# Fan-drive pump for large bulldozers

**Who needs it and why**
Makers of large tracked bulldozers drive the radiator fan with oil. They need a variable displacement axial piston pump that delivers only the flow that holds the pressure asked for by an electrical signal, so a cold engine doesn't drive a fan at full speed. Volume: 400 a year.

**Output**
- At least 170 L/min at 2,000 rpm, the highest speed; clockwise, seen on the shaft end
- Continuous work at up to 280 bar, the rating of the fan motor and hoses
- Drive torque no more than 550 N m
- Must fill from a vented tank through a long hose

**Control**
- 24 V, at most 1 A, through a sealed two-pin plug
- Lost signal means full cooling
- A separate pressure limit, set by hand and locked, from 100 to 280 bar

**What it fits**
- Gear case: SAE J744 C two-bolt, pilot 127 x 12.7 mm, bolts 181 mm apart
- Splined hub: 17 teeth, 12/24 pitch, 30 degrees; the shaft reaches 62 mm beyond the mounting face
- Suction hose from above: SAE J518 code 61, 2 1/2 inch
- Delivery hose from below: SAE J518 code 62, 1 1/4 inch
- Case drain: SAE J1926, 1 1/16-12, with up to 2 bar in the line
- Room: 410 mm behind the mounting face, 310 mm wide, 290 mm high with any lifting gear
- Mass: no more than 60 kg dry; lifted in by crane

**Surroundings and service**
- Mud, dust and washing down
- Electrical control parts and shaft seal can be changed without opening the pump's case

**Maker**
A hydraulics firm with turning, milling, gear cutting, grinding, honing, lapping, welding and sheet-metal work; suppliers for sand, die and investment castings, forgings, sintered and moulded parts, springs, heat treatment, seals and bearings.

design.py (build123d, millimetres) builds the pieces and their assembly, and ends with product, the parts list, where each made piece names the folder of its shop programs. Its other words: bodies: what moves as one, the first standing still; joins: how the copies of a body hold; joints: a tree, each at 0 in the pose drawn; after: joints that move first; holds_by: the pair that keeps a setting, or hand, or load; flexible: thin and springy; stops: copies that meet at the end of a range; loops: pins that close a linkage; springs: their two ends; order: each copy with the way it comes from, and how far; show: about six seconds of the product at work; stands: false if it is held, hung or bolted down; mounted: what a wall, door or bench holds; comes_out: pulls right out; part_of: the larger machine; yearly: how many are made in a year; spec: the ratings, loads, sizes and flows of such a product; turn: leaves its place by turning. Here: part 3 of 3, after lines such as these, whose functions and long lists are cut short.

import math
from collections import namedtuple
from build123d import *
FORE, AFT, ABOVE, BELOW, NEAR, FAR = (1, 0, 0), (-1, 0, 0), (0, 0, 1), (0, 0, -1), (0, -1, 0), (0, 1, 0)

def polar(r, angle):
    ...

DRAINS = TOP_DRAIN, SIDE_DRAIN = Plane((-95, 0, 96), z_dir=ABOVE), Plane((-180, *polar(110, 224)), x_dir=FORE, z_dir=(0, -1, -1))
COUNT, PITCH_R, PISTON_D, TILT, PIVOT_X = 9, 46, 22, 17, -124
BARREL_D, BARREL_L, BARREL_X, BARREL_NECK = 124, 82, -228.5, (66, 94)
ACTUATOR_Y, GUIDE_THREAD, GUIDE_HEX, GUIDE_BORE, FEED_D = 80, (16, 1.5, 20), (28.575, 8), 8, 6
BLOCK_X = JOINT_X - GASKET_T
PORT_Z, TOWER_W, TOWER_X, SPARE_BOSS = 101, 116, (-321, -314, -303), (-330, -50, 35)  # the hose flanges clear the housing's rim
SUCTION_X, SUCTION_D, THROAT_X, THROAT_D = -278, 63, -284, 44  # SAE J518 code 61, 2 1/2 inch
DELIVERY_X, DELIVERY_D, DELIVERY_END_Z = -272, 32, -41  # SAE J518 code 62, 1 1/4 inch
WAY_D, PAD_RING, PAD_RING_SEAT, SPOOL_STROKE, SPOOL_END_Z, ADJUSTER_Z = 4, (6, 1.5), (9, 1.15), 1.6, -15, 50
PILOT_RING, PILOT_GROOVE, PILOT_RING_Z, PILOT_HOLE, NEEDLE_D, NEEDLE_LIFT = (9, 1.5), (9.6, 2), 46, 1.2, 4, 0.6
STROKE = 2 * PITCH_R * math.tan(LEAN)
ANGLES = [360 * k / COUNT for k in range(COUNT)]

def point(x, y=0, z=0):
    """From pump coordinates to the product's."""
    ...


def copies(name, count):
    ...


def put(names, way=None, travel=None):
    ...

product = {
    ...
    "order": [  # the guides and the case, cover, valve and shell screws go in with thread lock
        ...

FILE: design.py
        {"group": "valve", "steps": [
            put("Valve body-1"), put([*copies("Expander plug", 2), *copies("Valve O-ring", 3)], FAR, 10), put(copies("Gauge plug", 2), FORE, 20),
            put(["Main spool-1", "Cut-off spool-1"], ABOVE, 80), put("Spring plate-1", ABOVE, 50), put(["Main spring-1", "Cut-off spring-1"], ABOVE, 50),
            put("@pilot seat", ABOVE, 40), put("Spring seat-1", ABOVE, 40), put("Sealing ring-1", ABOVE, 10), put("Spring plug-1", ABOVE, 20),
            put("Solenoid O-ring-1", ABOVE, 10), put(["Solenoid tube-1", "Solenoid needle-1"], ABOVE, 60),
            put("Adjuster-1", ABOVE, 30), put("Nut ring-1", ABOVE, 30), put("Lock nut-1", ABOVE, 30), put("Nut ring-2", ABOVE, 20), put("Cap nut-1", ABOVE, 20),
            put("Solenoid coil-1", ABOVE, 80), put("Coil nut-1", ABOVE, 30)]},
        put("@valve", NEAR, 30),
        put(copies("Long valve screw", 2) + copies("Short valve screw", 2), NEAR, 80),
        {"group": "drain plug", "steps": [put("Drain plug-1"), put("Drain O-ring-1", list(-SIDE_DRAIN.z_dir), 20)]},
        put("@drain plug", list(SIDE_DRAIN.z_dir), 30),
        put("Eye bolt-1", ABOVE, 30),
    ],
    "spec": {
        "size": [433, 280, 274], "grams": 51700, "volts": 24, "watts": 18,
        "mates": [["Housing-1", "SAE C pump"]],
        "loads": [{"joint": "shaft", "newton_metres": 430}, *[{"in": copy, "bar": 280} for copy in ("Barrel-1", "Valve body-1", "Control piston-1", "Bias piston-1")], {"in": "Housing-1", "bar": 2}],
        "work": [{"drive": "shaft", "by": "motor", "out": "piston 1", "travel": round(STROKE), "newtons": 10600, "rated": 430000}],
        "flows": [
            {"of": "mineral oil", "bar": 1, "in": point(SUCTION_X, 0, PORT_Z - 5), "out": point(BARREL_X + 14, *polar(PITCH_R, ANGLES[2])), "bore": 8},
            {"of": "mineral oil", "bar": 280, "in": point(BARREL_X + 14, *polar(PITCH_R, ANGLES[7])), "out": point(DELIVERY_X, 0, 5 - PORT_Z), "bore": 8},
            {"of": "mineral oil", "bar": 280, "in": point(DELIVERY_X, 0, 5 - PORT_Z), "out": point(BLOCK_X + 40, -ACTUATOR_Y), "open": {"main spool": SPOOL_STROKE}, "shut": {"main spool": 0}},
            {"of": "mineral oil", "bar": 280, "in": point(DELIVERY_X, 0, 5 - PORT_Z), "out": point(BLOCK_X + 40, -ACTUATOR_Y), "open": {"cut-off spool": SPOOL_STROKE}, "shut": {"cut-off spool": 0}},
            {"of": "mineral oil", "bar": 2, "in": point(BLOCK_X + 40, -ACTUATOR_Y), "out": point(*TOP_DRAIN.offset(-5).origin), "open": {"main spool": 0}, "shut": {"main spool": SPOOL_STROKE}},
        ],
    },
    "show": [
        {"move": {"shaft": 720, "destroke": 0}, "seconds": 3, "steady": True},
        {"move": {"shaft": 1080, "destroke": TILT, "main spool": SPOOL_STROKE, "needle": NEEDLE_LIFT}, "seconds": 1.5, "steady": True},
        {"move": {"shaft": 1440, "destroke": 0, "main spool": 0, "needle": 0}, "seconds": 1.5, "steady": True},
    ],
}
